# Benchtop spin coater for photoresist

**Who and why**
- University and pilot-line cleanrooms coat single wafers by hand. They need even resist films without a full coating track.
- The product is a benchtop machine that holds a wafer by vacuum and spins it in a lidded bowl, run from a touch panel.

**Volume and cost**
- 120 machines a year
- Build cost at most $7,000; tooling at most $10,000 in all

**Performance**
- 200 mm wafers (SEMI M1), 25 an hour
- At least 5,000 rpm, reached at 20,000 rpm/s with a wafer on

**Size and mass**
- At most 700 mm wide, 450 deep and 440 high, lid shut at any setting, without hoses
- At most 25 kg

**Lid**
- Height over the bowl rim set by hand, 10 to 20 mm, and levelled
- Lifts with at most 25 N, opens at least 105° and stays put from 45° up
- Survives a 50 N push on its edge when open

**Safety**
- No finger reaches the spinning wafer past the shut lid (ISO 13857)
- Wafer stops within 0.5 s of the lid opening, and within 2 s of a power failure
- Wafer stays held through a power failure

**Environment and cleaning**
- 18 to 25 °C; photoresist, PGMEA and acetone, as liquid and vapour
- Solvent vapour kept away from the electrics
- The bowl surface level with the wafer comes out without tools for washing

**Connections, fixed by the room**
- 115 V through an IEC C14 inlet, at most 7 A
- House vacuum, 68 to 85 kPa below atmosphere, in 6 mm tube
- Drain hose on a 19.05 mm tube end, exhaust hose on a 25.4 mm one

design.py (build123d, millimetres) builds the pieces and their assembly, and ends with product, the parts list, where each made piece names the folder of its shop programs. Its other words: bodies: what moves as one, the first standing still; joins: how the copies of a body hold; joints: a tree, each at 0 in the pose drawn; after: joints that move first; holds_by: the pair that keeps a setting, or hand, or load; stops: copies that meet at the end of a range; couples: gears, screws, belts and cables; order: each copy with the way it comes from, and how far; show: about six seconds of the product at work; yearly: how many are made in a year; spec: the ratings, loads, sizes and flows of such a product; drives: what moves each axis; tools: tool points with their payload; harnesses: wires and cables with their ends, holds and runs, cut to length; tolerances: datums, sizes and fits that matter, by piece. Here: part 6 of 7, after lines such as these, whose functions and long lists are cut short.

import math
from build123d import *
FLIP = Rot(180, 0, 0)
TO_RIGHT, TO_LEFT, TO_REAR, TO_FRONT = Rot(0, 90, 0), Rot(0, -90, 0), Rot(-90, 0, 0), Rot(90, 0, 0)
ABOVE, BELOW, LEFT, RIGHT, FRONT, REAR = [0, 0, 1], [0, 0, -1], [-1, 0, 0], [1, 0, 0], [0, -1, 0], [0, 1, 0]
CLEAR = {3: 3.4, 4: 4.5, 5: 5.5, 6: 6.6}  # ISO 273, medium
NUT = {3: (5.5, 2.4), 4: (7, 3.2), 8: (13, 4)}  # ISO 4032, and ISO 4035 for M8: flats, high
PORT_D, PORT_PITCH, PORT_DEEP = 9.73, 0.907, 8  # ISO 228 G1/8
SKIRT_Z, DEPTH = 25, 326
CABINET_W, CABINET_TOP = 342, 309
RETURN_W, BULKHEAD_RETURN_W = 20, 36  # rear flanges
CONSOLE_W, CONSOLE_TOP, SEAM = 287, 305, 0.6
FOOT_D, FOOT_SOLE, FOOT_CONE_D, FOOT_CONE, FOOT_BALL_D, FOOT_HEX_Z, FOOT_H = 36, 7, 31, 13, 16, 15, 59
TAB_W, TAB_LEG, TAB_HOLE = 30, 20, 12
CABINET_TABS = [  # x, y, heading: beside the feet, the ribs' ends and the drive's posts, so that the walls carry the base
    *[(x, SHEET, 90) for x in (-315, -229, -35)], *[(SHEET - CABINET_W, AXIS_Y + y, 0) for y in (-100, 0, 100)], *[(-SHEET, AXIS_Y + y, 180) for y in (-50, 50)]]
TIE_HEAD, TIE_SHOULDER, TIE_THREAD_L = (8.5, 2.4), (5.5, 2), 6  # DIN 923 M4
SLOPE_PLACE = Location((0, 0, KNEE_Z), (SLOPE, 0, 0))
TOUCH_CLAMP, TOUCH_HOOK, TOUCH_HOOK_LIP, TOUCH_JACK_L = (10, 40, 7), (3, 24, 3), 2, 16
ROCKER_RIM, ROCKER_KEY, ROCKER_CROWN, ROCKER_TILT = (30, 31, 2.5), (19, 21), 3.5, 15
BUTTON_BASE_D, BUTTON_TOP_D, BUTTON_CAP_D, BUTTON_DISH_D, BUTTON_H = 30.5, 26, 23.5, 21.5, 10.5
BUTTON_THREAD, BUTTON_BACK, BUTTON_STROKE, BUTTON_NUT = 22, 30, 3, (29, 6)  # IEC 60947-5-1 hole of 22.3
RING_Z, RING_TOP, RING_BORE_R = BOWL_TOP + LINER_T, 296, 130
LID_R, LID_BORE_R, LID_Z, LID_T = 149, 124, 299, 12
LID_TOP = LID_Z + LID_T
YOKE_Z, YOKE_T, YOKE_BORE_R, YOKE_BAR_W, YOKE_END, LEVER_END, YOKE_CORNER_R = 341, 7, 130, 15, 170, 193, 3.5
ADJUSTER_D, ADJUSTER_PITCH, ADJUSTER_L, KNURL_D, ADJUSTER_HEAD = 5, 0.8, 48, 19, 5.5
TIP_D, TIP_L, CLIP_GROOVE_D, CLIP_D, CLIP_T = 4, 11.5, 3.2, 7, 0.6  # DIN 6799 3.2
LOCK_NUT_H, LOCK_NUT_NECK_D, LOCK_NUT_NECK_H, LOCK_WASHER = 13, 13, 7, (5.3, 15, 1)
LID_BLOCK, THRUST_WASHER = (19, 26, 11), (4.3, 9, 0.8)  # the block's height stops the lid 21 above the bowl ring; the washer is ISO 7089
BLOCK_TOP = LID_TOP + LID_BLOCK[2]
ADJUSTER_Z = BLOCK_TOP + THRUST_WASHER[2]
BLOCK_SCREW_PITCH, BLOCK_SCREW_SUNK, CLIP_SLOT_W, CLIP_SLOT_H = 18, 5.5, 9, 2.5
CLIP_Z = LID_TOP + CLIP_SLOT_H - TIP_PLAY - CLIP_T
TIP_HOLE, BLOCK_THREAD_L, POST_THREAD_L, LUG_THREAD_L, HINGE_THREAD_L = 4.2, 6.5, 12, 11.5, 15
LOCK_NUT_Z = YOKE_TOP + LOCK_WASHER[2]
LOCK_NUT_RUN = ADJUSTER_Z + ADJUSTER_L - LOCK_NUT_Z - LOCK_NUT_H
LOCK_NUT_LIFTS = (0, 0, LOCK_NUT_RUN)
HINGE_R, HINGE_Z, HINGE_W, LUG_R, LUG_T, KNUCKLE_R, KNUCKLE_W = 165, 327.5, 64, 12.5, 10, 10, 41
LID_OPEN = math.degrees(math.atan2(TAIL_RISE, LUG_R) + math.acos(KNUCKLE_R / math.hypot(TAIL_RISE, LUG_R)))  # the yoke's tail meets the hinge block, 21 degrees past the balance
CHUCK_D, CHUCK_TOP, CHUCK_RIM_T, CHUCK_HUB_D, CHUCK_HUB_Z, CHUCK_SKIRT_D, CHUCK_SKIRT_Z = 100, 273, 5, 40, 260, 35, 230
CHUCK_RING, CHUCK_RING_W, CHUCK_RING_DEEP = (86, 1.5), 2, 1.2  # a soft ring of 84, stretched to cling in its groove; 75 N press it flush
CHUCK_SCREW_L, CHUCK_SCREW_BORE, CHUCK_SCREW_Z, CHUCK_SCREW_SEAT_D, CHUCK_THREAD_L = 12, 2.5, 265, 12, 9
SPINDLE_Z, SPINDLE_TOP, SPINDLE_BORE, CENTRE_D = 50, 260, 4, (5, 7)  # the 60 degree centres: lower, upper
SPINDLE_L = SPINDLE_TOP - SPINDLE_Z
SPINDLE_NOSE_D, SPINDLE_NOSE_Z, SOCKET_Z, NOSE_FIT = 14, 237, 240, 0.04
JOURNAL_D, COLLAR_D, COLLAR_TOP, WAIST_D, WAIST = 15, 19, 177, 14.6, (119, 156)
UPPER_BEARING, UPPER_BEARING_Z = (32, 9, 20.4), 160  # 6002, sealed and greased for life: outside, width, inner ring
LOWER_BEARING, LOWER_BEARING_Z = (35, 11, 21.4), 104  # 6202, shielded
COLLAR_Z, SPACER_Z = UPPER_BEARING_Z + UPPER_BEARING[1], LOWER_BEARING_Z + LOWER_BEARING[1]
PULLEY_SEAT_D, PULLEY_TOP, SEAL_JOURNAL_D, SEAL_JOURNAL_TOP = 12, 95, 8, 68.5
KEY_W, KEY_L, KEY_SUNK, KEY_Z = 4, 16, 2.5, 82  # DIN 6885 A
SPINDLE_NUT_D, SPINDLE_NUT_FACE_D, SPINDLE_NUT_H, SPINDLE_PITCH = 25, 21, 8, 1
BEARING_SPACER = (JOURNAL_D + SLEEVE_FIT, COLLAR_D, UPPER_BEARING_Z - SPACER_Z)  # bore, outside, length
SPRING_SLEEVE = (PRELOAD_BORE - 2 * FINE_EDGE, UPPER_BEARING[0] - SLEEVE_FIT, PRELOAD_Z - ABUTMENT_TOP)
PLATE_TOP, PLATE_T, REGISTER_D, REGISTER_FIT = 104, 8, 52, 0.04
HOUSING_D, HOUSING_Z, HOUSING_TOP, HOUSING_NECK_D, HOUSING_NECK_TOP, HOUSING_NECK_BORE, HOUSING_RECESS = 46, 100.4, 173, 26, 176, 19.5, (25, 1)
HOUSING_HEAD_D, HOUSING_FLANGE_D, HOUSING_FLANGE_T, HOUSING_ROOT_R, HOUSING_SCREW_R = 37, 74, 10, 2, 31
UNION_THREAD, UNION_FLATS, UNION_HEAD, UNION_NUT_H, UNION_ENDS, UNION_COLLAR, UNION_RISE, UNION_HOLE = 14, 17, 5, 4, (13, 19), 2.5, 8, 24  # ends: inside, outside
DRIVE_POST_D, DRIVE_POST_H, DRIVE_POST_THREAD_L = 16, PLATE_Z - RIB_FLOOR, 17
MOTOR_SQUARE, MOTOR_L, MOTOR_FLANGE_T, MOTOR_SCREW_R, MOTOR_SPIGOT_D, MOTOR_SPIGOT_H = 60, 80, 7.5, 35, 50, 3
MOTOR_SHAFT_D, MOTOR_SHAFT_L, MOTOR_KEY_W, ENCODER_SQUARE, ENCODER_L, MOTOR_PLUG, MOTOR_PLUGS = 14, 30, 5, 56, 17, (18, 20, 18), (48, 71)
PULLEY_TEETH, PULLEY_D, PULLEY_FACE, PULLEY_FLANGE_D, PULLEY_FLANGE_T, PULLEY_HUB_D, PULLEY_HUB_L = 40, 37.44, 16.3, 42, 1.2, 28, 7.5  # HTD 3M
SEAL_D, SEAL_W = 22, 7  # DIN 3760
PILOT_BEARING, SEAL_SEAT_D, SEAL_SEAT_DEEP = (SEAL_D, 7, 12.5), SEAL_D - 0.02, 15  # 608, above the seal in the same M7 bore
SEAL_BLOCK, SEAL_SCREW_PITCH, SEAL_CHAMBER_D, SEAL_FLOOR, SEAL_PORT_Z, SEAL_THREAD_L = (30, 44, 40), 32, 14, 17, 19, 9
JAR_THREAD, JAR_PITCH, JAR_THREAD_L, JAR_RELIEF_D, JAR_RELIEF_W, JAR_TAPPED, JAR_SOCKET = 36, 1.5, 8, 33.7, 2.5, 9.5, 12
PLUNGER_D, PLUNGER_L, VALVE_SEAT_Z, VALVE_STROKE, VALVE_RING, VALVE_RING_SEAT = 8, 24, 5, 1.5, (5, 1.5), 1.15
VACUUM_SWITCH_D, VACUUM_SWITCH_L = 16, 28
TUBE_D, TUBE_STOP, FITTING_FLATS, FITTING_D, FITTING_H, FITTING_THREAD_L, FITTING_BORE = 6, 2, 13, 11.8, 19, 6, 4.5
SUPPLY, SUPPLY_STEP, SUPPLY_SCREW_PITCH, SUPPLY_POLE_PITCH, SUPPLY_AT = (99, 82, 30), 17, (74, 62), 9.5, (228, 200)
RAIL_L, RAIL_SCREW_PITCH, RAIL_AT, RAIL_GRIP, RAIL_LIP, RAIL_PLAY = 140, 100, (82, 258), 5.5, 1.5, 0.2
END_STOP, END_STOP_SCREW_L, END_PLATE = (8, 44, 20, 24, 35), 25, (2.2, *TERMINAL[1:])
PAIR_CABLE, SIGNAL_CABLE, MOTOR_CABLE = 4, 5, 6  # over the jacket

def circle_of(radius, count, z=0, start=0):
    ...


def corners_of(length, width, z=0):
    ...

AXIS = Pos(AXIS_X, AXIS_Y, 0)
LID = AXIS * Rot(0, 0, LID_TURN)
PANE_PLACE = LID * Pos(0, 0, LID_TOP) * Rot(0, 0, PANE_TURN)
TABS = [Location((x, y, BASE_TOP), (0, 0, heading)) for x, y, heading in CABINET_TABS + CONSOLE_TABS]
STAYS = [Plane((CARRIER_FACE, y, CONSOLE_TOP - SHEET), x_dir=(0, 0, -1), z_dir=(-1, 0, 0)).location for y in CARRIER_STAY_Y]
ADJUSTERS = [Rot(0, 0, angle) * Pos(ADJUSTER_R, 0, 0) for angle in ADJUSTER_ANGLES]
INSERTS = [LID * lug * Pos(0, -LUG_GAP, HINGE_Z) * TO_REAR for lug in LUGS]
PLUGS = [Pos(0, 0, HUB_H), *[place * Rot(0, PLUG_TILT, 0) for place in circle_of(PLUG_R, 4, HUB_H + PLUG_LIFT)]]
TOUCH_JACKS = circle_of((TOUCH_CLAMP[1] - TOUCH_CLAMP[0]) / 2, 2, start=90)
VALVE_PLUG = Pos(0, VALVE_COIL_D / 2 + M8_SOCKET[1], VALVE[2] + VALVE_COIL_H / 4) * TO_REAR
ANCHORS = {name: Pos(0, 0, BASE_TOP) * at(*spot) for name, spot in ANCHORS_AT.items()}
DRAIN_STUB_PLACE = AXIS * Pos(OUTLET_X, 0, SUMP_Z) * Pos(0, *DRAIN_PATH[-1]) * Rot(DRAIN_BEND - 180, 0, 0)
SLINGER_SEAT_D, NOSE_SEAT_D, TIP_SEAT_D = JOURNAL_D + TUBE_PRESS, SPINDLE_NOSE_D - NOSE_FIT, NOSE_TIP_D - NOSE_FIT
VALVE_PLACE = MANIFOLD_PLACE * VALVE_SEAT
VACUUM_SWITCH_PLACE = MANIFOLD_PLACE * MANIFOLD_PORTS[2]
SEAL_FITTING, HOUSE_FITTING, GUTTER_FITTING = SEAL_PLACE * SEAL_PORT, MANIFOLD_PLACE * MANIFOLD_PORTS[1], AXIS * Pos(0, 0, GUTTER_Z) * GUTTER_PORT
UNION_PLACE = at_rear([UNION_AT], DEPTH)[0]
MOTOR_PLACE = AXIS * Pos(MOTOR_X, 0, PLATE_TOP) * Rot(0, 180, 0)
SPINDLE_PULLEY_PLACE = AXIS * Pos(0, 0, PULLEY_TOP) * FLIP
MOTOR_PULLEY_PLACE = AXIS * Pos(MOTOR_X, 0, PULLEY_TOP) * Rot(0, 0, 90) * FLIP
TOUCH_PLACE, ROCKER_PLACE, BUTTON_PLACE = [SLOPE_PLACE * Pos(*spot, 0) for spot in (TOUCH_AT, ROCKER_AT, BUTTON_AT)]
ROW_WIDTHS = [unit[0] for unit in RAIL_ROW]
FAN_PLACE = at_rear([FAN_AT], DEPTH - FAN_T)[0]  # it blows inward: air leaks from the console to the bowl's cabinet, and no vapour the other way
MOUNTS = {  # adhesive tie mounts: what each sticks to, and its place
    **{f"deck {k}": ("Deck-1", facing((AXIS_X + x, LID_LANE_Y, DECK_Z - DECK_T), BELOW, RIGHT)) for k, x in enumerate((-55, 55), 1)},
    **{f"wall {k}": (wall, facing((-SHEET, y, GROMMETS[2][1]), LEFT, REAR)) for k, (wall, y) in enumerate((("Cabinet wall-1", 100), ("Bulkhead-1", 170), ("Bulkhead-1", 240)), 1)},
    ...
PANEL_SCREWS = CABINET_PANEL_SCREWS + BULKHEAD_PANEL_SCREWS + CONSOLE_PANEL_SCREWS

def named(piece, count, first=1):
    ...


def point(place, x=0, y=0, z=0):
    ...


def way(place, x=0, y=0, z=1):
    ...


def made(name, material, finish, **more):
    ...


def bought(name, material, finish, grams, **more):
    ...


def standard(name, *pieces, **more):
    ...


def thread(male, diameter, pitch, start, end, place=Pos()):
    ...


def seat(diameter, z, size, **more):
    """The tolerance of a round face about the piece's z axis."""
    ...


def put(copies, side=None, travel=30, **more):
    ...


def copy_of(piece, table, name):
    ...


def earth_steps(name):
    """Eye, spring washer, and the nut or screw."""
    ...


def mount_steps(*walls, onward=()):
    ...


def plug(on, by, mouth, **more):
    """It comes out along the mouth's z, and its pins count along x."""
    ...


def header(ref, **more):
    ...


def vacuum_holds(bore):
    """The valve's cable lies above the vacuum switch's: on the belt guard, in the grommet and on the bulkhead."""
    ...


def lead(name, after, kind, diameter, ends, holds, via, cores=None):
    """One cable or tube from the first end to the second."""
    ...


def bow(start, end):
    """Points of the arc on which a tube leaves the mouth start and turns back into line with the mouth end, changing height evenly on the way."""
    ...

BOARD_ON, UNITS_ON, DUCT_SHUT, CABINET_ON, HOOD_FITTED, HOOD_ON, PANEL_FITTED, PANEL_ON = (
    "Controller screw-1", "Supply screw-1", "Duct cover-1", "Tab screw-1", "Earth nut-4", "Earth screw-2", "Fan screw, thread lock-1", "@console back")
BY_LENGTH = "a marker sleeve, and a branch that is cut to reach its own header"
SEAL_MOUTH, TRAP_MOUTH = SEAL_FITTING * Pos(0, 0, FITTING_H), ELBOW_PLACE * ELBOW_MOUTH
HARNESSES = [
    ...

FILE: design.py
    lead("Vacuum valve", CABINET_ON, "4x0.14 PUR cable", PAIR_CABLE, {"valve": plug("Vacuum valve body-1", "M8 4", VALVE_PLACE * VALVE_PLUG), "board": header("J8")},
         vacuum_holds(1), [128, "guard", 77, (-37, 220, 76), "grommet", 93, (17, 212, 76), "bulkhead", 100, (25, 112, 76), (50, 104, 74)],
         [["+24V", "1", "1", "brown", 0.17], ["GRIP_LOW", "2", "2", "white", 0.17], ["+24V", "3", "3", "blue", 0.17], ["RELEASE_LOW", "4", "4", "black", 0.17]]),
    lead("Vacuum switch", CABINET_ON, "2x0.25 PUR cable", PAIR_CABLE, {"switch": plug("Vacuum switch-1", "M8 3", VACUUM_SWITCH_PLACE * Pos(0, 0, VACUUM_SWITCH_L)), "board": header("J9", keyed=BY_LENGTH)},
         vacuum_holds(0), [125, (-168, 213, 57), "guard", 77, (-37, 220, 68), "grommet", 93, (17, 212, 68), "bulkhead", 116, (18, 100, 72), (50, 86, 75)],
         [["+24V", "1", "1", "brown", 0.002], ["VACUUM_IN", "4", "2", "black", 0.002]]),
    lead("Vacuum tube", "Tube fitting-1", "PFA hose 6x4", TUBE_D, {"seal": plug("Tube fitting-1", "fitting", SEAL_MOUTH), "trap": plug("Tube elbow-1", "fitting", TRAP_MOUTH, after="Manifold screw-1")},
         {}, [229, *bow(SEAL_MOUTH, TRAP_MOUTH)]),
    lead("Leak tube", CABINET_ON, "PFA hose 6x4", TUBE_D,
         {"gutter": plug("Tube fitting-3", "fitting", GUTTER_FITTING * Pos(0, 0, FITTING_H)), "outlet": plug("Leak outlet-1", "fitting", UNION_PLACE * FLIP * Pos(0, 0, UNION_ENDS[0]))}, {}, [104]),
]

OUT_OF_SLOPE, INTO_SLOPE = way(SLOPE_PLACE), way(SLOPE_PLACE, z=-1)
STAINLESS, FREE_STAINLESS, BRUSHED = "stainless steel 304", "stainless steel 303", "brushed stainless steel"
HARD_STAINLESS = "stainless steel 17-4PH"  # what clinches into 304 must be harder than it
ALUMINIUM, SHEET_ALUMINIUM, RAIL_PLASTIC = "aluminium 6061-T6", "aluminium 5052-H32", "PA6-GF30 V0"
MOTOR_NAME = "AC servo motor 60 flange, tapped M5, with encoder, 0.2 kW, 0.64 N m, 6000 rpm"
BEARING_NAME = "deep groove ball bearing 6002-2RS, 15 x 32 x 9, with rubbing seals"
AMPLIFIER_NAME = "servo drive 0.2 kW, 115 V, 2.8 A, with quick stop, two-channel safe torque off, dynamic brake and a separate control supply, 40 x 168 x 170"
VALVE_NAME = "latching (bistable) solenoid vacuum valve 3/2, two coils, manifold mount, orifice 3, 24 V DC 4 W"
INSERT_NAME = "torque hinge insert 10 x 18, knurled, shaft 6, friction 0.9 N m closing and 0.5 N m opening, one of each hand"
TOUCH_NAME = "touch panel 4 inch, cut-out 134 x 78, RS-232, 24 V 3 W"
ROCKER_NAME = "rocker switch 30 x 31, cut-out 25 x 26, 2-pole, 250 V 16 A"
BUTTON_NAME = "push button 22 mm, flush, momentary, 24 V 1 A"
FAN_NAME = "axial fan 60 x 60 x 25 with brushless motor, 24 V 2 W, 38 m3/h"
RESISTOR_NAME = "aluminium-clad braking resistor 50 ohm 50 W, with a thermal cut-out that opens at 100 C"

PULLEY_THREAD = [thread(False, 4, 0.7, MOTOR_SHAFT_D / 2, PULLEY_HUB_D / 2, Pos(0, 0, PULLEY_HUB_L / 2) * TO_REAR)]
PORT_THREAD = [thread(True, PORT_D, PORT_PITCH, 0, -FITTING_THREAD_L)]
SHELL_TABS, BULKHEAD_TAB = named("Shell tab", len(TABS + STAYS)), len(CABINET_TABS)
TAB_STEPS, TAB_SCREWS = [put(f"@tab {k}", way(tab, 1, 0, 0)) for k, tab in enumerate(TABS, 1)], named("Tab screw", len(TABS))
GENERAL, LOWER_SEAT, UPPER_SEAT = "ISO 2768-mK", (LOWER_BEARING_Z + SPACER_Z) / 2, (UPPER_BEARING_Z + COLLAR_Z) / 2
SPIGOT_SEAT, SOCKET_SEAT = (HOUSING_Z - PLATE_TOP) / 2, (SPINDLE_TOP - SOCKET_Z) / 2
TURN_PER_MM = 360 / ADJUSTER_PITCH
LOCK_NUTS_SLACK = {f"lock nut {k}": LOCK_NUT_RUN * TURN_PER_MM for k in (1, 2)}
LID_LOW, LID_HIGH = RING_TOP - LID_Z, YOKE_Z - ADJUSTER_Z
LID_SET = LID_LOW + 11

product = {
    "name": "benchtop photoresist spin coater",
    "yearly": 120,
    "pieces": {
        **made("Base plate", ALUMINIUM, "aluminium"),
        **made("Base rib", "aluminium 6063-T6", "aluminium"),
        **made("Shell tab", STAINLESS, BRUSHED),
        **made("Console hook", STAINLESS, BRUSHED),
        **made("Cabinet wall", STAINLESS, BRUSHED),
        **made("Bulkhead", STAINLESS, BRUSHED),
        **made("Bulkhead gasket", "foam", "black rubber"),
        **made("Cabinet rim", STAINLESS, BRUSHED),
        **made("Deck", STAINLESS, BRUSHED),
        **made("Deck wall", STAINLESS, BRUSHED),
        **made("Badge", ALUMINIUM, "chrome"),
        **made("Console shell", STAINLESS, BRUSHED),
        **made("Nose tube", STAINLESS, "polished stainless steel"),
        **made("Nose dome", STAINLESS, "polished stainless steel"),
        **made("Lens", "acrylic", "#16246e plastic"),
        **made("Cabinet rear panel", SHEET_ALUMINIUM, "aluminium"),
        **made("Console rear panel", SHEET_ALUMINIUM, "aluminium"),
        **made("Bowl", STAINLESS, "stainless steel"),
        **made("Standpipe", STAINLESS, "stainless steel"),
        **made("Drain pipe", STAINLESS, "stainless steel"),
        **made("Exhaust pipe", STAINLESS, "stainless steel"),
        **made("Drain stub", STAINLESS, "stainless steel"),
        **made("Exhaust stub", STAINLESS, "stainless steel"),
        **made("Port plate", STAINLESS, "stainless steel"),
        **made("Exhaust cowl", "PP", "white plastic"),
        **made("Liner", "HDPE", "white plastic"),
        **made("Bowl ring", ALUMINIUM, "aluminium"),
        **made("Hinge block", ALUMINIUM, "aluminium"),
        **made("Hinge backing", STAINLESS, "stainless steel"),
        **made("Hinge lug", ALUMINIUM, "aluminium"),
        **made("Yoke", ALUMINIUM, "aluminium", threads=[thread(False, ADJUSTER_D, ADJUSTER_PITCH, YOKE_T, 0, place) for place in ADJUSTERS]),
        **made("Rest post", "acetal (POM)", "#d8d4bc plastic"),
        **made("Adjuster", FREE_STAINLESS, "stainless steel", threads=[thread(True, ADJUSTER_D, ADJUSTER_PITCH, 0, ADJUSTER_L)]),
        **made("Lock nut", FREE_STAINLESS, "stainless steel", threads=[thread(False, ADJUSTER_D, ADJUSTER_PITCH, 0, LOCK_NUT_H)]),
        **made("Lid block", ALUMINIUM, "aluminium"),
        **made("Lid ring", ALUMINIUM, "aluminium"),
        **made("Lid pane", "PC", "clear"),
        **made("Pane clip", STAINLESS, "stainless steel"),
        **made("Hub", "PTFE", "white plastic"),
        **made("Spindle", "stainless steel 420", "stainless steel"),
        **made("Bearing spacer", FREE_STAINLESS, "stainless steel"),
        **made("Spring sleeve", ALUMINIUM, "aluminium"),
        **made("Bearing housing", ALUMINIUM, "aluminium"),
        **made("Bearing retainer", ALUMINIUM, "aluminium"),
        **made("Slinger", ALUMINIUM, "aluminium"),
        **made("Drip gutter", ALUMINIUM, "aluminium"),
        **made("Gutter gasket", "foam", "black rubber"),
        **made("Chuck", "acetal (POM)", "black plastic"),
        **made("Drive plate", ALUMINIUM, "aluminium"),
        **made("Drive post", ALUMINIUM, "aluminium"),
        **made("Belt guard", SHEET_ALUMINIUM, "aluminium"),
        **made("Seal block", ALUMINIUM, "aluminium"),
        **made("Seal cover", SHEET_ALUMINIUM, "aluminium"),
        **made("Manifold", ALUMINIUM, "aluminium", threads=[thread(False, JAR_THREAD, JAR_PITCH, 0, JAR_TAPPED)]),
        **made("Dip tube", FREE_STAINLESS, "stainless steel"),
        **made("Trap jar", "PP", "white plastic", threads=[thread(True, JAR_THREAD, JAR_PITCH, JAR_RELIEF_W, JAR_THREAD_L)]),
        **made("Electrics carrier", SHEET_ALUMINIUM, "aluminium"),
        **made("Controller board", "FR4", "green plastic"),
        **made("Lamp board", "FR4", "green plastic"),
        **standard("ISO4762 M3x12", "Lid block screw", "Retainer screw, thread lock"),
        **standard("ISO4762 M3x25", "Valve screw"),
        **standard("ISO4762 M4x8", "Bracket screw", "Amplifier screw", "Earth screw", "Rib screw", "Stay screw"),
        **standard("ISO4762 M4x16", "Jack screw"),
        **standard("ISO4762 M5x16", "Hinge screw", "Housing screw, thread lock", "Motor screw, thread lock"),
        **standard("ISO4762 M6x20", "Drive post screw, thread lock", "Drive plate screw, thread lock"),
        **standard("ISO7380 M3x6", "Belt guard screw, thread lock", "Supply screw", "Resistor screw", "Controller screw", "Lamp screw"),
        **standard("ISO7380 M3x10", "Magnet screw"),
        **standard("ISO7380 M4x6", "Rail screw", "Duct screw", "Filter screw"),
        **standard("ISO7380 M4x8", "Panel screw", "Panel foot screw", "Port plate screw", "Cable clip screw", "Seal block screw", "Seal cover screw"),
        **standard("ISO7380 M4x10", "Tab screw", "Fan screw, thread lock"),
        **standard("ISO7380 M4x12", "Manifold screw"),
        **standard("ISO7045 M3x8", "Pane screw"),
        **standard("ISO7045 M3x10", "Hub screw"),
        **standard("ISO7045 M3x25", "End stop screw"),
        **standard("ISO10642 M3x8", "Inlet screw"),
        **standard("ISO10642 M4x16", "Lug screw", "Rest post screw"),
        **standard("ISO4026 M4x5", "Pulley set screw, thread lock"),
        **standard("ISO4032 M3", "Lid switch nut"),
        **standard("ISO4032 M4", "Fan nut", "Earth nut"),
        **standard("ISO4035 M8", "Foot nut"),
        **standard("NYLON M3", "Magnet washer", material="PA6", finish="white plastic"),
        **standard("DIN6799 3.2", "Adjuster clip"),
        **standard("ISO7089 M4", "Thrust washer"),
        **standard("ISO7089 M5", "Motor washer"),
        **standard("ISO2338 3x6", "Drive pin"),
        **standard("CLINCH M3", "Inlet nut"),
        **standard("CLINCH M4", "Amplifier nut", "Stay nut"),
        **standard("CLINCH M4", "Tab nut", "Tie nut", "Panel nut", "Port plate nut", material=HARD_STAINLESS),
        **standard("STANDOFF M3x6", "Lamp standoff", material=HARD_STAINLESS),
        **standard("STUD M3x10", "Lid switch stud", material=HARD_STAINLESS),
        **standard("STUD M4x15", "Earth stud", material=HARD_STAINLESS),
        **standard("BEARING 6202", "Lower bearing inner ring", "Lower bearing outer ring", material="bearing steel 100Cr6", finish="steel"),
        **standard("BEARING 608", "Pilot bearing inner ring", "Pilot bearing outer ring", material="bearing steel 100Cr6", finish="steel"),
        **standard("ORING 10.5x1.5", "Spindle O-ring", material="rubber FFKM", finish="black rubber"),
        **standard("ORING 64x1.5", "Hub O-ring", material="rubber EPDM", finish="black rubber"),
        **standard("ORING 39x2", "Jar O-ring", material="rubber EPDM", finish="black rubber"),
        **standard("ORING 5x1.5", "Valve O-ring", material="rubber EPDM", finish="black rubber"),
        "Chuck O-ring": bought("O-ring 84 x 1.5, EPDM 40 Shore A", "rubber EPDM", "black rubber", 0.55),
        "Hub washer": bought("ptfe washer M3, 3.2 x 7 x 0.5", "ptfe", "white plastic", 0.033),
        "Upper bearing inner ring": bought(BEARING_NAME, "bearing steel 100Cr6", "steel", 9),
        "Upper bearing outer ring": bought(BEARING_NAME, "bearing steel 100Cr6", "steel", 22),
        "Abutment ring": bought("support washer DIN 988 S 25 x 35 x 2, hardened and ground", "spring steel", "bright steel", 7.3),
        "Tie screw": bought("slotted shoulder screw DIN 923 M4, shoulder 5.5 x 2, stainless", STAINLESS, "stainless steel", 1.9, threads=[thread(True, 4, 0.7, 0, -TIE_THREAD_L)]),
        "Lid magnet": bought("ring magnet 8 x 3 x 3, magnetised along, neodymium", "neodymium magnet", "nickel", 0.97),
        "Earth washer": bought("spring lock washer M4, DIN 127 B, 4.1 x 7.6 x 0.9", "zinc steel", "zinc steel", 0.19),
        "Lock nut washer": bought("large washer ISO7093 M5, 15 x 1, stainless", STAINLESS, "stainless steel", 1.2),
        "Foot": bought("swivel levelling foot M8 x 40, stainless base 36", STAINLESS, "stainless steel", 95, threads=[thread(True, 8, 1.25, FOOT_HEX_Z + NUT[8][1], FOOT_H)]),
        "Motor grommet": bought("split sealing grommet with a tapered lip, hole 20, for cables of 6 and 5, 1.2 mm panel", "rubber EPDM", "black rubber", 2.2, flexible=True),
        "Grommet": bought("split sealing grommet with a tapered lip, hole 20, for two cables of 4, 1.2 mm panel", "rubber EPDM", "black rubber", 2.3, flexible=True),
        "Torque insert case": bought(INSERT_NAME, "steel, nickel-plated", "nickel", 7.4),
        "Torque insert shaft": bought(INSERT_NAME, "hardened steel", "nickel", 6.2),
        "Vent plug": bought("flanged push-in plug 10 mm with a bead, polyethylene", "LDPE", "#d0243c plastic", 0.4, flexible=True),
        "Lid switch": bought("sealed reed switch, flange mount, 24 V 0.5 A, one of each hand", "PA6", "black plastic", 4),
        "Wafer": bought("silicon wafer 200 mm", "silicon", "#5a5f78 paint", 53, prop=True),
        "Chuck screw": bought("vented socket cap screw M6 x 12, bore 2.5, stainless, with a nylon locking patch", STAINLESS, "stainless steel", 5.2, threads=[thread(True, 6, 1, 0, -CHUCK_SCREW_L)]),
        "Spindle nut": bought("precision lock nut M15 x 1, 25 x 8, radial screws", "alloy steel 42CrMo4", "blackened steel", 19, threads=[thread(False, JOURNAL_D, 1, 0, SPINDLE_NUT_H)]),
        "Preload spring": bought("wave spring washer 31.6 x 26.4 x 0.4, 50 N", "spring steel", "bright steel", 0.74, flexible=True),
        "Pulley key": bought("parallel key DIN6885 A 4 x 4 x 16, steel C45", "steel C45", "bright steel", 1.9),
        "Spindle pulley": bought("timing pulley HTD 3M, 40 teeth, 15 mm belt, bore 12, keyway", "aluminium 6061", "aluminium", 58, threads=PULLEY_THREAD),
        "Motor pulley": bought("timing pulley HTD 3M, 40 teeth, 15 mm belt, bore 14, keyway", "aluminium 6061", "aluminium", 55, threads=PULLEY_THREAD),
        "Timing belt": bought("timing belt HTD 3M, 3 mm pitch, 15 wide, endless, 300 long, 100 teeth", "rubber", "black rubber", 10, flexible=True),
        "Motor case": bought(MOTOR_NAME, "aluminium and steel", "black paint", 783, threads=[thread(False, 5, 0.8, 0, -MOTOR_FLANGE_T, place) for place in circle_of(MOTOR_SCREW_R, 4, start=45)]),
        "Motor shaft": bought(MOTOR_NAME, "steel C45", "steel", 117),
        "Rotary seal": bought("rotary shaft seal 8 x 22 x 7, EPDM with a PTFE lip", "rubber EPDM", "black rubber", 5.1),
        "Vacuum valve body": bought(VALVE_NAME, "stainless steel and copper", "black plastic", 110),
        "Vacuum valve plunger": bought(VALVE_NAME, "stainless steel 430", "stainless steel", 9),
        "Vacuum switch": bought("vacuum switch G1/8, closes at -60 kPa, 24 V 0.5 A, with a round three-pin socket", "brass", "nickel", 35, threads=PORT_THREAD),
        "Tube fitting": bought("push-in pneumatic fitting G1/8, 6 mm tube, straight, 10 bar, EPDM seals", "brass", "nickel", 14.4, threads=PORT_THREAD),
        "Tube elbow": bought("push-in elbow G1/8, 6 mm tube, swivelling, 10 bar, EPDM seals", "brass", "nickel", 13, threads=PORT_THREAD),
        "Leak outlet": bought("push-in bulkhead union M14 x 1, 6 mm tube, EPDM seals", "brass", "nickel", 19, threads=[thread(True, UNION_THREAD, 1, 0, UNION_COLLAR - UNION_ENDS[0])]),
        "Leak outlet nut": bought("thin nut M14 x 1, as supplied with the union", "brass", "nickel", 3, threads=[thread(False, UNION_THREAD, 1, 0, UNION_NUT_H)]),
        "Servo amplifier": bought(AMPLIFIER_NAME, "aluminium and pc-abs v0", "dark grey plastic", 1000),
        "Power supply": bought("enclosed power supply 24 V 50 W, 2.2 A, 99 x 82 x 30", "aluminium", "aluminium", 230, threads=[thread(False, 3, 0.5, 0, 4.6, place) for place in corners_of(*SUPPLY_SCREW_PITCH)]),
        "Braking resistor": bought(RESISTOR_NAME, "aluminium", "brass", 21),
        "Braking resistor core": bought(RESISTOR_NAME, "ceramic", "white paint", 14),
        "Mains filter": bought("mains filter 250 V 10 A, chassis mount", "tinned steel", "zinc steel", 110),
        "Mounting rail": bought("top-hat DIN rail 35 x 7.5, 140 long, zinc-plated steel", "mild steel", "zinc steel", 49),
        "End stop": bought("screw end stop for a 35 mm rail, 8 wide", RAIL_PLASTIC, "grey plastic", 8, threads=[thread(False, 3, 0.5, RAIL_GRIP, END_STOP[2])]),
        "Earth terminal": bought("four-conductor earth terminal 2.5 mm2 for a 35 mm rail", RAIL_PLASTIC, "#8fb52e plastic", 19),
        "Mains terminal": bought("four-conductor terminal 2.5 mm2 24 A for a 35 mm rail", RAIL_PLASTIC, "grey plastic", 15),
        "End plate": bought("end plate 2.2 mm for a row on a 35 mm rail", RAIL_PLASTIC, "grey plastic", 3),
        "Contactor": bought("contactor 3-pole 9 A, coil 24 V DC", RAIL_PLASTIC, "light grey plastic", 129.6),
        "Circuit breaker": bought("circuit breaker 1-pole C4 230 V", RAIL_PLASTIC, "light grey plastic", 67.3),
        "Safety relay": bought("safety relay 24 V 2 W, two channels with cross-fault detection, two instant and two delayed contacts, a status output, 22.5 wide", RAIL_PLASTIC, "yellow plastic", 192.7),
        "Wiring duct": bought("slotted wiring duct 25 x 40, 180 long", "rigid pvc", "grey plastic", 31.5),
        "Duct cover": bought("snap-on cover for wiring duct 25, 180 long", "rigid pvc", "grey plastic", 12.6),
        "Ring terminal": bought("bare crimp ring terminal M4, 0.5 to 1.5 mm2", "copper, tinned", "tin", 0.6),
        "Cable tie anchor": bought("screw-down cable tie anchor 20 x 10 x 5, M4, for ties to 4.8 wide, heat-stabilised nylon", "pa66", "black plastic", 0.55),
        "Cable tie mount": bought("self-adhesive cable tie mount 19 x 19 x 4.5, acrylic adhesive, for ties to 4.8 wide, nylon", "pa66", "white plastic", 0.75),
        "Controller standoff": bought("board pillar M3 x 10 with a stud of 6, hexagon 5.5, brass", "brass", "brass", 2.23, threads=[thread(True, 3, 0.5, -0.75, -6), thread(False, 3, 0.5, 10, 4)]),
        "Touch panel": bought(TOUCH_NAME, "pc-abs v0", "#23262c plastic", 240),
        "Touch screen": bought(TOUCH_NAME, "glass", "#7f8e96 plastic", 15),
        "Touch panel clamp": bought("hook-in mounting clamp, as supplied with the touch panel", "pa6-gf30", "black plastic", 4, threads=[thread(False, 4, 0.7, 0, -TOUCH_CLAMP[2], jack) for jack in TOUCH_JACKS]),
        "Power switch housing": bought(ROCKER_NAME, "pa66", "black plastic", 13),
        "Power switch rocker": bought(ROCKER_NAME, "pa66", "black plastic", 3),
        "Start button body": bought(BUTTON_NAME, "pa66", "black plastic", 20, threads=[thread(True, BUTTON_THREAD, 1, 0, -BUTTON_BACK)]),
        "Start button cap": bought(BUTTON_NAME, "pa66", "black plastic", 3),
        "Start button nut": bought("ring nut M22 x 1, plastic", "pa66", "black plastic", 2, threads=[thread(False, BUTTON_THREAD, 1, 0, BUTTON_NUT[1])]),
        "Mains inlet": bought("IEC appliance inlet C14, 10 A, with fuse, screwed, 6.3 mm tabs", "pa6", "black plastic", 18),
        "Fan frame": bought(FAN_NAME, "pbt, glass-filled", "black plastic", 38),
        "Fan rotor": bought(FAN_NAME, "pbt, glass-filled", "dark grey plastic", 26),
    },
    "bodies": {
        "frame": ["Base plate-1"],
        "spindle": ["Spindle-1", "Upper bearing inner ring-1", "Lower bearing inner ring-1", "Pilot bearing inner ring-1", "Bearing spacer-1", "Spindle nut-1", "Slinger-1", "Drive pin-1", "Spindle O-ring-1",
                    "Chuck-1", "Chuck screw-1", "Chuck O-ring-1", "Wafer-1", "Pulley key-1", "Spindle pulley-1", "Pulley set screw, thread lock-1"],
        "motor": ["Motor shaft-1", "Motor pulley-1", "Pulley set screw, thread lock-2"],
        "yoke": ["Yoke-1", *named("Hinge lug", 2), *named("Torque insert shaft", 2), *named("Lug screw", 4), *named("Rest post", 2), *named("Rest post screw", 2),
                 *named("Lid magnet", 2), *named("Magnet washer", 2), *named("Magnet screw", 2), *named("Lock nut washer", 3)],  # the washer under a slack nut lies loose on its screw
        "lid": ["Lid ring-1", "Lid pane-1", *named("Lid block", 3), *named("Lid block screw", 6), *named("Thrust washer", 3), *named("Pane clip", 4), *named("Pane screw", 4),
                "Hub-1", "Hub O-ring-1", *named("Hub washer", 4), *named("Hub screw", 4), *named("Vent plug", 5)],
        **{f"adjuster {k}": [f"Adjuster-{k}", f"Adjuster clip-{k}"] for k in (1, 2, 3)},
        **{f"lock nut {k}": [f"Lock nut-{k}"] for k in (1, 2, 3)},
        "plunger": ["Vacuum valve plunger-1"],
        "rocker": ["Power switch rocker-1"],
        "button": ["Start button cap-1"],
        "fan": ["Fan rotor-1"],
    },
    "joins": [
        # TIG, ground flush where it shows; the tabs are spot welded
        ["Bulkhead-1", "Cabinet wall-1", "weld"], ["Cabinet rim-1", "Bulkhead-1", "weld"], ["Cabinet rim-1", "Cabinet wall-1", "weld"], ["Bowl-1", "Deck-1", "weld"],
        ["Deck wall-1", "Deck wall-2", "weld"], *[[wall, other, "weld"] for wall in named("Deck wall", 2) for other in ("Deck-1", "Cabinet rim-1")],
        ["Hinge backing-1", "Deck-1", "weld"], *[[pipe, "Bowl-1", "weld"] for pipe in ("Standpipe-1", "Drain pipe-1", "Exhaust pipe-1")],
        ["Drain stub-1", "Drain pipe-1", "weld"], ["Exhaust stub-1", "Exhaust pipe-1", "weld"], ["Port plate-1", "Drain stub-1", "weld"], ["Port plate-1", "Exhaust stub-1", "weld"],
        ["Nose dome-1", "Nose tube-1", "weld"], ["Nose tube-1", "Console shell-1", "weld"], ["Nose dome-1", "Console shell-1", "weld"],
        *[[tab, "Cabinet wall-1", "weld"] for tab in SHELL_TABS[:BULKHEAD_TAB - 1]], [f"Shell tab-{BULKHEAD_TAB}", "Bulkhead-1", "weld"],
        *[[tab, "Console shell-1", "weld"] for tab in SHELL_TABS[BULKHEAD_TAB:] + named("Console hook", 2)],
        # Clinch nuts and studs lock by their ribbed heads and undercuts, which aren't drawn
        *[[nut, tab, "press"] for nut, tab in zip(named("Tab nut", len(TABS)), named("Shell tab", len(TABS)))],
        *[[nut, "Port plate-1", "press"] for nut in named("Port plate nut", 2)],
        *[[nut, "Cabinet wall-1", "press"] for nut in named("Panel nut", 3) + named("Tie nut", 2)], *[[nut, "Bulkhead-1", "press"] for nut in named("Panel nut", 6, 4) + ["Earth stud-2"]],
        *[[nut, "Console shell-1", "press"] for nut in named("Panel nut", 4, 10) + named("Lamp standoff", 2) + ["Earth stud-3"]],
        *[[nut, "Electrics carrier-1", "press"] for nut in named("Amplifier nut", 2) + named("Stay nut", 2)],
        *[[nut, "Console rear panel-1", "press"] for nut in named("Inlet nut", 2) + ["Earth stud-1"]],
        *[[stud, "Deck-1", "press"] for stud in named("Lid switch stud", 4)],
        *[[plug, "Hub-1", "press"] for plug in named("Vent plug", 5)], ["Dip tube-1", "Manifold-1", "press"], ["Drive pin-1", "Spindle-1", "press"],
        ["Slinger-1", "Spindle-1", "press"],  # shrunk on at 200 C, so that no force passes the bearings
        # Bearings and seal are drawn at their nominal sizes; the interference lies in the seats' tolerances and the makers' oversize
        *[[ring, "Spindle-1", "press"] for ring in ("Upper bearing inner ring-1", "Lower bearing inner ring-1")], ["Rotary seal-1", "Seal block-1", "press"],
        ["Pilot bearing outer ring-1", "Seal block-1", "press"], ["Pilot bearing inner ring-1", "Spindle-1", "press"],  # on the journal, a push fit
        *[[f"Torque insert case-{k}", "Hinge block-1", "press"] for k in (1, 2)], *[[f"Torque insert shaft-{k}", f"Hinge lug-{k}", "press"] for k in (1, 2)],  # the knurls are drawn smooth
        ["Badge-1", "Cabinet wall-1", "glue"], ["Lens-1", "Nose tube-1", "glue"],  # elastic adhesive
        ["Touch screen-1", "Touch panel-1", "glue"],  # bonded by its maker: the two come as one unit
        ["Drip gutter-1", "Bearing housing-1", "glue"],  # on a shoulder; the retaining compound also seals the seat
        ["Gutter gasket-1", "Drip gutter-1", "glue"], ["Bulkhead gasket-1", "Base plate-1", "glue"],  # self-adhesive on one face
        *[[copy_of("Cable tie mount", MOUNTS, name), wall, "glue"] for name, (wall, _) in MOUNTS.items()],  # self-adhesive, so that no fastener shows or pierces the bulkhead
        ["Power switch housing-1", "Console shell-1", "snap"], ["Duct cover-1", "Wiring duct-1", "snap"],
        *[[grommet, "Bulkhead-1", "snap"] for grommet in ("Motor grommet-1", *named("Grommet", 2))],
        ["Liner-1", "Bowl-1", "rests"], ["Bowl ring-1", "Liner-1", "rests"], ["Exhaust cowl-1", "Exhaust pipe-1", "rests"],
        ["Wafer-1", "Chuck-1", "rests"],  # while it turns, the vacuum holds it
    ],
    "joints": [
        {"name": "spin", "type": "hinge", "on": "frame", "moves": "spindle", "at": point(AXIS, z=UPPER_BEARING_Z), "axis": ABOVE},
        {"name": "motor", "type": "hinge", "on": "frame", "moves": "motor", "at": point(MOTOR_PLACE), "axis": ABOVE},
        # The lid's weight gives 2.1 N m at most, against 1.8 of friction: it stays where it is left above 37 degrees, sinks shut from there with 0.15 J, and lifts with 19 N
        {"name": "lid", "type": "hinge", "on": "frame", "moves": "yoke", "at": point(LID, HINGE_R, 0, HINGE_Z), "axis": way(LID, 0, 1, 0), "range": [0, LID_OPEN],
         "holds_by": ["Torque insert shaft-1", "Torque insert case-1"]},
        {"name": "lid height", "type": "slide", "on": "yoke", "moves": "lid", "at": point(LID, z=LID_TOP), "axis": ABOVE, "range": [LID_LOW, LID_HIGH],
         "after": LOCK_NUTS_SLACK, "holds_by": ["Adjuster-2", "Yoke-1"]},
        *[{"name": f"adjuster {k}", "type": "hinge", "on": "lid", "moves": f"adjuster {k}", "at": point(LID * place, z=BLOCK_TOP), "axis": ABOVE} for k, place in enumerate(ADJUSTERS, 1)],
        *[{"name": f"lock nut {k}", "type": "screw", "on": f"adjuster {k}", "moves": f"lock nut {k}", "at": point(LID * place, z=LOCK_NUT_Z), "axis": ABOVE, "pitch": ADJUSTER_PITCH,
           "range": [(end - lift) * TURN_PER_MM for end in (-LID_HIGH, LOCK_NUT_RUN)], "after": {"lid height": LID_HIGH}} for k, (place, lift) in enumerate(zip(ADJUSTERS, LOCK_NUT_LIFTS), 1)],
        {"name": "vacuum valve", "type": "slide", "on": "frame", "moves": "plunger", "at": point(VALVE_PLACE, z=VALVE_SEAT_Z), "axis": ABOVE, "range": [0, VALVE_STROKE]},
        {"name": "power switch", "type": "hinge", "on": "frame", "moves": "rocker", "at": point(ROCKER_PLACE), "axis": RIGHT, "range": [0, 2 * ROCKER_TILT], "holds_by": ["Power switch rocker-1", "Power switch housing-1"]},
        {"name": "start button", "type": "slide", "on": "frame", "moves": "button", "at": point(BUTTON_PLACE, z=BUTTON_H), "axis": INTO_SLOPE, "range": [0, BUTTON_STROKE], "holds_by": ["Start button cap-1", "Start button body-1"]},
        {"name": "fan", "type": "hinge", "on": "frame", "moves": "fan", "at": point(FAN_PLACE), "axis": REAR},
    ],
    "stops": [
        {"joint": "lid", "at": 0, "between": ["Rest post-1", "Deck-1"]},
        {"joint": "lid", "at": LID_OPEN, "between": ["Yoke-1", "Hinge block-1"]},
        {"joint": "lid height", "at": LID_LOW, "between": ["Lid ring-1", "Bowl ring-1"]},
        {"joint": "lid height", "at": LID_HIGH, "between": ["Thrust washer-2", "Yoke-1"]},
    ],
    "couples": [
        {"follows": "motor", "drive": "spin", "between": ["Motor pulley-1", "Spindle pulley-1"], "belt": "Timing belt-1"},
        *[{"follows": f"adjuster {k}", "drive": "lid height", "ratio": TURN_PER_MM, "between": [f"Adjuster-{k}", "Yoke-1"]} for k in (1, 2, 3)],
    ],
    # Rotor, pulleys, spindle and chuck have 1.7 kg cm2, with a wafer 4.3: 30,000 rpm/s unloaded asks 0.5 N m, 23,000 rpm/s loaded 1.0 N m.
    # 70 kPa inside the chuck's O-ring hold the wafer with 400 N. The drive's own first resonance, on its ribs, is expected near 7,800 rpm.
    "drives": [
        {"joint": "spin", "by": ["Motor case-1", "Motor shaft-1"], "rated": 0.64, "peak": 1.9, "speed": 36000, "brake": False},  # at top speed 200 W and 800 W leave 0.32 and 1.27 N m
        {"joint": "vacuum valve", "by": ["Vacuum valve body-1", "Vacuum valve plunger-1"], "rated": 8, "peak": 8, "speed": 100, "brake": False},
        {"joint": "fan", "by": ["Fan frame-1", "Fan rotor-1"], "rated": 0.002, "peak": 0.004, "speed": 24000, "brake": False},
    ],
    "tools": [{"on": "Chuck-1", "at": point(AXIS, z=CHUCK_TOP), "payload_kg": 0.06}],
    # Mains, 115 V 5.6 A, 1 mm2, black live, white neutral: inlet with a 6.3 A fuse, filter, Mini-Fit pair, both poles of the rocker, back through the pair to the terminals on the rail
    #   servo amplifier 4.4 A: live and neutral through the contactor, which its own ready signal holds in, and the resistor's cut-out drops when it is hot
    #   its control supply 0.2 A: live and neutral straight from their terminals, so that it still reads the encoder and reports standstill with the contactor out
    #   24 V supply 1 A: live through the 4 A breaker; neutral from its terminal
    # Earth, 1 mm2, green-yellow, through no plug: inlet, stud on the rear panel, screw in the bare base; from a second screw to the console's stud,
    #   and from a third to the earth terminal, which serves the cabinet's stud, the amplifier and the supply
    # Amplifier, 2.8 A three-phase
    #   spindle motor: 4 x 0.5 mm2 through the middle grommet; its screen lies on the M12 shell and on the screen plate, and its drain wire on pole 5
    #   encoder 5 V 0.15 A: three pairs, which leave the motor's cable behind the grommet; screen on the M12 shell and on pin 7
    #   braking resistor: its own two silicone leads; its cut-out lies in the PTFE wires to the contactor's coil
    #   dynamic brake: resting contacts inside short the motor on an alarm, on torque off and without mains, which stops it from 6,000 rpm in under 1 s
    # 24 V supply, 2.2 A: red and violet AWG20 to J1 of the controller board, whose 1.5 A fuse guards AWG22 wires and cores down to 0.14 mm2
    #   J3, J4 touch panel 0.13 A and its RS-232, J7 lamp board 0.04 A, J10 start button: in the loom, through the Micro-Fit pair to the hood; its pin 10 carries the screen
    #   J5 amplifier: five cores for RS-485 and ready; at J4 and J5 the screen's drain wire shares the crimp of the 0 V core
    #   J6 fan 0.08 A: in the loom, through the JST SM pair to the rear panel
    #   J8 vacuum valve: a pulse of 0.17 A to grip, and one to release once the spindle stands; J9 vacuum switch; both cables pass the lowest grommet
    #   J11 contactor 0.13 A; J12 safety relay 0.08 A: its supply, the lid's state and the run signal, which falls in a reset
    # Safety relay: two channels, each a lid switch under one rest post with a cable of its own through the top grommet; after a stuck contact or a short it stays off
    #   amplifier: seven wires in a yellow sleeve. An instant contact breaks the run signal, and the quick stop brakes from 6,000 rpm in 0.25 s; 0.5 s later two contacts take the torque off, which is fed back
    # Hood and rear panel are wired on the bench. The hood is plugged and earthed through the open rear; the panel while it stands 80 off, and its earth is the last lead to come taut
    # No wire crosses the lid's hinge; the motor's cables have slack for the 9 that it slides to change and tension the belt
    # Vacuum: one 6 mm PFA tube, falling in a bow from the seal block to the manifold, whose rear fitting takes the house line; it is not tied, so that it can be drawn out at the hatch
    # Leaks past the chuck's skirt: one 6 mm PFA tube, falling from the gutter to the outlet between drain and exhaust
    "harnesses": HARNESSES,
    "order": [
        put("Base plate-1"),
        *[step for k in (1, 2, 3, 4) for step in ({"group": f"foot {k}", "steps": [put(f"Foot-{k}"), put(f"Foot nut-{k}", ABOVE)]}, put(f"@foot {k}", BELOW))],
        put(named("Base rib", 2), ABOVE), put(named("Rib screw", 8), ABOVE), put(named("Drive post", 4), ABOVE), put(named("Drive post screw, thread lock", 4), BELOW),
        {"group": "shaft", "steps": [
            put("Spindle-1"), put(["Upper bearing inner ring-1", "Upper bearing outer ring-1"], BELOW, 130), put("Preload spring-1", BELOW, 120), put(["Bearing spacer-1", "Spring sleeve-1"], BELOW, 120),
            put("Abutment ring-1", BELOW, 80), put(["Lower bearing inner ring-1", "Lower bearing outer ring-1"], BELOW, 80), put("Spindle nut-1", BELOW, 60)]},
        {"group": "gutter", "steps": [put("Drip gutter-1"), put("Tube fitting-3", REAR), put("Gutter gasket-1", ABOVE)]},
        {"group": "cartridge", "steps": [
            put("Bearing housing-1"), put("@shaft", BELOW, 170), put("Bearing retainer-1", BELOW, 60), put(named("Retainer screw, thread lock", 4), BELOW),
            put("Slinger-1", ABOVE, 90), put("@gutter", ABOVE, 100), put("Drive pin-1", RIGHT), put("Spindle O-ring-1", ABOVE),
            put("Pulley key-1", RIGHT), put("Spindle pulley-1", BELOW, 50), put("Pulley set screw, thread lock-1", way(SPINDLE_PULLEY_PLACE, 0, 1, 0))]},

        {"group": "servo", "steps": [put(["Motor case-1", "Motor shaft-1"]), put("Motor pulley-1", BELOW), put("Pulley set screw, thread lock-2", way(MOTOR_PULLEY_PLACE, 0, 1, 0))]},
        {"group": "drive", "steps": [
            put("Drive plate-1"), put("@cartridge", ABOVE, 60), put(named("Housing screw, thread lock", 4), ABOVE), put("@servo", ABOVE, 50),
            put(named("Motor washer", 4), BELOW), put(named("Motor screw, thread lock", 4), BELOW),
            put("Timing belt-1", in_place="wound"),  # endless, and looped over the flanges with the motor slid in
            put("Belt guard-1", FRONT, 60), put("Belt guard-2", REAR, 60), put(named("Belt guard screw, thread lock", 2), FRONT), put(named("Belt guard screw, thread lock", 2, 3), REAR)]},
        put("@drive", ABOVE, 60), put(named("Drive plate screw, thread lock", 4), ABOVE),
        {"group": "seal", "steps": [
            put("Seal block-1"), put("Rotary seal-1", ABOVE), put(["Pilot bearing inner ring-1", "Pilot bearing outer ring-1"], ABOVE), put("Tube fitting-1", way(SEAL_FITTING)),
            put("Seal cover-1", BELOW), put(named("Seal block screw", 2), BELOW)]},
        put("@seal", BELOW, 45), put(named("Seal cover screw", 4), BELOW, 20),
        {"group": "manifold", "steps": [
            put("Manifold-1"), put("Dip tube-1", BELOW), put(named("Valve O-ring", 2), ABOVE), put(["Vacuum valve body-1", "Vacuum valve plunger-1"], ABOVE), put(named("Valve screw", 2), ABOVE, 60),
            put("Tube elbow-1", FRONT), put("Vacuum switch-1", FRONT), put("Tube fitting-2", REAR), put("Jar O-ring-1", BELOW), put("Trap jar-1", BELOW)]},
        put("@manifold", REAR, 80), put(named("Manifold screw", 2), BELOW, 20),
        put("Mounting rail-1", ABOVE), put(named("Rail screw", 2), ABOVE),
        *[put(unit, RIGHT, RAIL_L - sum(ROW_WIDTHS[:k]))
          for k, unit in enumerate(("End stop-1", "Safety relay-1", "Earth terminal-1", *named("Mains terminal", 2), "End plate-1", "Contactor-1", "Circuit breaker-1", "End stop-2"))],
        put(named("End stop screw", 2), ABOVE, 40), put("Mains filter-1", ABOVE), put(named("Filter screw", 2), ABOVE),
        put(["Braking resistor-1", "Braking resistor core-1"], ABOVE), put(named("Resistor screw", 2), ABOVE),
        put(named("Cable tie anchor", len(ANCHORS)), ABOVE), put(named("Cable clip screw", len(ANCHORS)), ABOVE), *earth_steps("rail bond"),
        put(named("Controller standoff", 6), ABOVE), put("Controller board-1", ABOVE), put(named("Controller screw", 6), ABOVE, 50),
        {"group": "carrier", "steps": [put("Electrics carrier-1"), put(named("Amplifier nut", 2) + named("Stay nut", 2), RIGHT)]},
        put("@carrier", ABOVE), put(named("Bracket screw", 3), ABOVE), put("Servo amplifier-1", LEFT), put(named("Amplifier screw", 2), LEFT), *mount_steps("Servo amplifier-1"),
        put("Wiring duct-1", path=[[7, 0, 62], [0, 36, 0], [0, 0, 200]]), put(named("Duct screw", 2), ABOVE, 50),  # duct and cover go in under the amplifier's screen plate
        put("Power supply-1", LEFT), put(named("Supply screw", 4), RIGHT), put("Duct cover-1", path=[[0, 0, 90], [0, DEPTH, 0]]),
        *[{"group": f"tab {k}", "steps": [put(f"Shell tab-{k}"), put(f"Tab nut-{k}", ABOVE)]} for k in range(1, len(TABS) + 1)],
        {"group": "port plate", "steps": [put("Port plate-1"), put(named("Port plate nut", 2), FRONT)]},
        {"group": "deck", "steps": [
            put("Deck-1"), put(named("Lid switch stud", 4), ABOVE), put("Hinge backing-1", BELOW), put("Deck wall-1", ABOVE), put("Deck wall-2", ABOVE), put("Cabinet rim-1", ABOVE),
            put("Bowl-1", ABOVE, 130), put(["Standpipe-1", "Drain pipe-1", "Exhaust pipe-1"], BELOW, 60),
            put("Exhaust stub-1", REAR), put("@port plate", REAR, 50), put("Drain stub-1", way(DRAIN_STUB_PLACE))]},
        {"group": "hinge", "steps": [
            put("Hinge block-1"), *[put(copies, way(insert)) for k, insert in enumerate(INSERTS, 1) for copies in ([f"Torque insert case-{k}", f"Torque insert shaft-{k}"], f"Hinge lug-{k}")]]},
        {"group": "cabinet", "steps": [  # welded in a jig that takes the tabs' nuts and the standpipe
            put("Cabinet wall-1"), put("Bulkhead-1", RIGHT), put(named("Panel nut", 9), FRONT), put([*named("Tie nut", 2), "Earth stud-2"], LEFT),
            *TAB_STEPS[:BULKHEAD_TAB], put("@deck", ABOVE, 220), put("Leak outlet-1", REAR), put("Leak outlet nut-1", FRONT),
            put("@hinge", ABOVE), put(named("Lid switch", 2), BELOW), put(named("Hinge screw", 2) + named("Lid switch nut", 4), BELOW),
            put(named("Tie screw", 2), RIGHT), put("Badge-1", FRONT), *mount_steps("Deck-1"), *mount_steps("Cabinet wall-1", onward=[[0, 0, -CABINET_TOP / 2], [-TAB_W, 0, 0], [0, 0, -CABINET_TOP / 2]]), *mount_steps("Bulkhead-1"),
            put("Grommet-2", RIGHT), *earth_steps("cabinet")]},
        put("Bulkhead gasket-1", ABOVE), put("@cabinet", ABOVE, 260), put(TAB_SCREWS[:BULKHEAD_TAB], BELOW, 20),  # tightened with a setting sleeve between spindle and standpipe
        put("Grommet-1", LEFT, 15), put("Motor grommet-1", RIGHT, 15),  # split: they close round the cables once the plugs have passed the bare holes
        {"group": "nose", "steps": [put("Nose tube-1"), put("Nose dome-1", RIGHT)]},
        {"group": "console", "steps": [
            put("Console shell-1"), put(named("Panel nut", 4, 10), path=[[0, -20, 0], [0, 0, -CONSOLE_TOP]]), put(named("Lamp standoff", 2), FRONT, 20), put("Earth stud-3", REAR),
            *TAB_STEPS[BULKHEAD_TAB:], put(named("Console hook", 2), LEFT), put(SHELL_TABS[-len(STAYS):], BELOW, CONSOLE_TOP),
            put("@nose", FRONT), put("Lens-1", FRONT), put("Lamp board-1", REAR), put(named("Lamp screw", 2), REAR),
            put(["Touch panel-1", "Touch screen-1"], OUT_OF_SLOPE, 50),
            *[put(f"Touch panel clamp-{k}", path=[way(SLOPE_PLACE, z=TOUCH_HOOK_LIP), [8 * side, 0, 0], [0, 0, -CONSOLE_TOP]]) for k, side in ((1, 1), (2, -1))], put(named("Jack screw", 4), INTO_SLOPE),
            put(["Power switch housing-1", "Power switch rocker-1"], OUT_OF_SLOPE, 40), put(["Start button body-1", "Start button cap-1"], OUT_OF_SLOPE, 50), put("Start button nut-1", INTO_SLOPE, 45),
            *mount_steps("Console shell-1", "Touch panel-1"), *earth_steps("console")]},
        put("@console", path=[[0, 0, TAB_LEG], [5, 0, 0], [0, 0, 300]]), put(TAB_SCREWS[BULKHEAD_TAB:], BELOW, 20),
        put(named("Stay screw", 2), path=[[-15, 0, 0], [-30, 0, -RETURN_W], [0, DEPTH, 0]]), *earth_steps("console bond"),
        {"group": "console back", "steps": [
            put("Console rear panel-1"), put(named("Inlet nut", 2), FRONT), put(["Earth stud-1", "Mains inlet-1"], REAR, 40), put(named("Inlet screw", 2), REAR),
            *earth_steps("inlet"), *earth_steps("panel"), *mount_steps("Console rear panel-1"),
            put(["Fan frame-1", "Fan rotor-1"], FRONT), put(named("Fan nut", 2), LEFT, 15), put(named("Fan nut", 2, 3), RIGHT, 15), put(named("Fan screw, thread lock", 4), REAR)]},
        put("Cabinet rear panel-1", REAR, 50), *earth_steps("panel bond"), put("@console back", REAR, 50),
        put([*named("Panel screw", len(PANEL_SCREWS)), *named("Port plate screw", 2)], REAR), put(named("Panel foot screw", 2), BELOW, 20),
        put("Liner-1", ABOVE, 140), put("Exhaust cowl-1", ABOVE, 110), put("Bowl ring-1", ABOVE, 70), put("Chuck-1", ABOVE, 90), put(["Chuck screw-1", "Chuck O-ring-1"], ABOVE), put("Wafer-1", ABOVE, 50),
        {"group": "hub", "steps": [put("Hub-1"), put("Hub O-ring-1", ABOVE)]},
        {"group": "cover", "steps": [
            put("Lid ring-1"), put("Lid pane-1", ABOVE), put(named("Pane clip", 4), ABOVE), put(named("Pane screw", 4), ABOVE), put("@hub", BELOW, 45),
            put(named("Hub washer", 4), ABOVE), put(named("Hub screw", 4), ABOVE), *[put(f"Vent plug-{k}", way(PANE_PLACE * place)) for k, place in enumerate(PLUGS, 1)]]},
        *[{"group": f"adjuster {k}", "steps": [put(f"Adjuster-{k}"), put(f"Lock nut-{k}", BELOW, 65)]} for k in (1, 2, 3)],
        {"group": "lid", "steps": [
            put("Yoke-1"), put(named("Rest post", 2), BELOW), put(named("Rest post screw", 2), ABOVE),
            *[put(named(piece, 2), BELOW) for piece in ("Lid magnet", "Magnet washer", "Magnet screw")], put(named("Lock nut washer", 3), ABOVE),
            *[put(f"@adjuster {k}", ABOVE, 45) for k in (1, 2, 3)], put(named("Thrust washer", 3), BELOW), put(named("Lid block", 3), BELOW),
            *[put(f"Adjuster clip-{k}", way(LID * place, -1, 0, 0), 20) for k, place in enumerate(ADJUSTERS, 1)], put("@cover", BELOW, 50), put(named("Lid block screw", 6), BELOW)]},
        put("@lid", ABOVE, 70), put(named("Lug screw", 4), ABOVE),
    ],
    "tolerances": {
        "Spindle": {"general": GENERAL, "datums": [[0, (JOURNAL_D + COLLAR_D) / 4, COLLAR_Z - SPINDLE_Z], [0, JOURNAL_D / 2, UPPER_SEAT - SPINDLE_Z]], "features": [
            *[seat(JOURNAL_D, z - SPINDLE_Z, [0, 0.009], position=0.012, ra=0.4) for z in (LOWER_SEAT, UPPER_SEAT)],  # to the upper limit of k5
            seat(NOSE_SEAT_D, SPINDLE_L - SOCKET_SEAT, "h6", position=0.012, ra=0.4), seat(PULLEY_SEAT_D, KEY_Z - SPINDLE_Z, "h6"), seat(SEAL_JOURNAL_D, SEAL_W, "h6", ra=0.2)]},
        "Bearing housing": {"general": GENERAL, "datums": [[0, HOUSING_SCREW_R, 0], [0, (REGISTER_D - REGISTER_FIT) / 2, SPIGOT_SEAT]], "features": [
            seat(REGISTER_D - REGISTER_FIT, SPIGOT_SEAT, "h7"),
            *[seat(bearing[0], z - PLATE_TOP, "H7", position=0.025, ra=0.8) for bearing, z in ((LOWER_BEARING, LOWER_SEAT), (UPPER_BEARING, UPPER_SEAT))]]},
        "Bearing spacer": {"general": GENERAL, "datums": [[0, sum(BEARING_SPACER[:2]) / 4, 0]], "features": [{"at": [0, sum(BEARING_SPACER[:2]) / 4, BEARING_SPACER[2]], "place": 0.03}]},
        "Spring sleeve": {"general": GENERAL, "datums": [[0, sum(SPRING_SLEEVE[:2]) / 4, 0]], "features": [{"at": [0, sum(SPRING_SLEEVE[:2]) / 4, SPRING_SLEEVE[2]], "place": 0.05}]},
        "Chuck": {"general": GENERAL, "datums": [[0, (CLEAR[6] + SPINDLE_NOSE_D) / 4, 0], [0, SPINDLE_NOSE_D / 2, -SOCKET_SEAT]], "features": [
            seat(SPINDLE_NOSE_D, -SOCKET_SEAT, "H8", ra=0.8), {"at": [0, CHUCK_D / 2 - 2, CHUCK_TOP - SPINDLE_TOP], "place": 0.05},
            {"at": [0, (CHUCK_RING[0] + CHUCK_RING_W) / 2, CHUCK_TOP - CHUCK_RING_DEEP - SPINDLE_TOP], "place": 0.05}]},
        "Drive plate": {"general": GENERAL, "datums": [[0, HOUSING_SCREW_R, 0], [0, REGISTER_D / 2, SPIGOT_SEAT]], "features": [seat(REGISTER_D, SPIGOT_SEAT, "H8")]},
        "Drive post": {"general": GENERAL, "datums": [[0, DRIVE_POST_D / 3, 0]], "features": [{"at": [0, DRIVE_POST_D / 3, DRIVE_POST_H], "place": 0.03}]},  # they set the spindle upright
        "Seal block": {"general": GENERAL, "datums": [[0, SEAL_D / 2, 0]], "features": [seat(SEAL_SEAT_D, SEAL_BLOCK[2] - SEAL_W / 2, "H7", ra=1.6)]},
        "Adjuster": {"general": GENERAL, "datums": [[0, (TIP_D + ADJUSTER_D) / 4, 0]], "features": [{"at": [0, (CLIP_GROOVE_D + TIP_D) / 4, CLIP_Z - ADJUSTER_Z], "place": 0.05}]},
        "Lid block": {"general": GENERAL, "datums": [[0, TIP_HOLE, LID_BLOCK[2]]], "features": [{"at": [-TIP_HOLE, 0, CLIP_SLOT_H], "place": 0.05}]},  # with the adjuster's groove, it sets the end play
    },
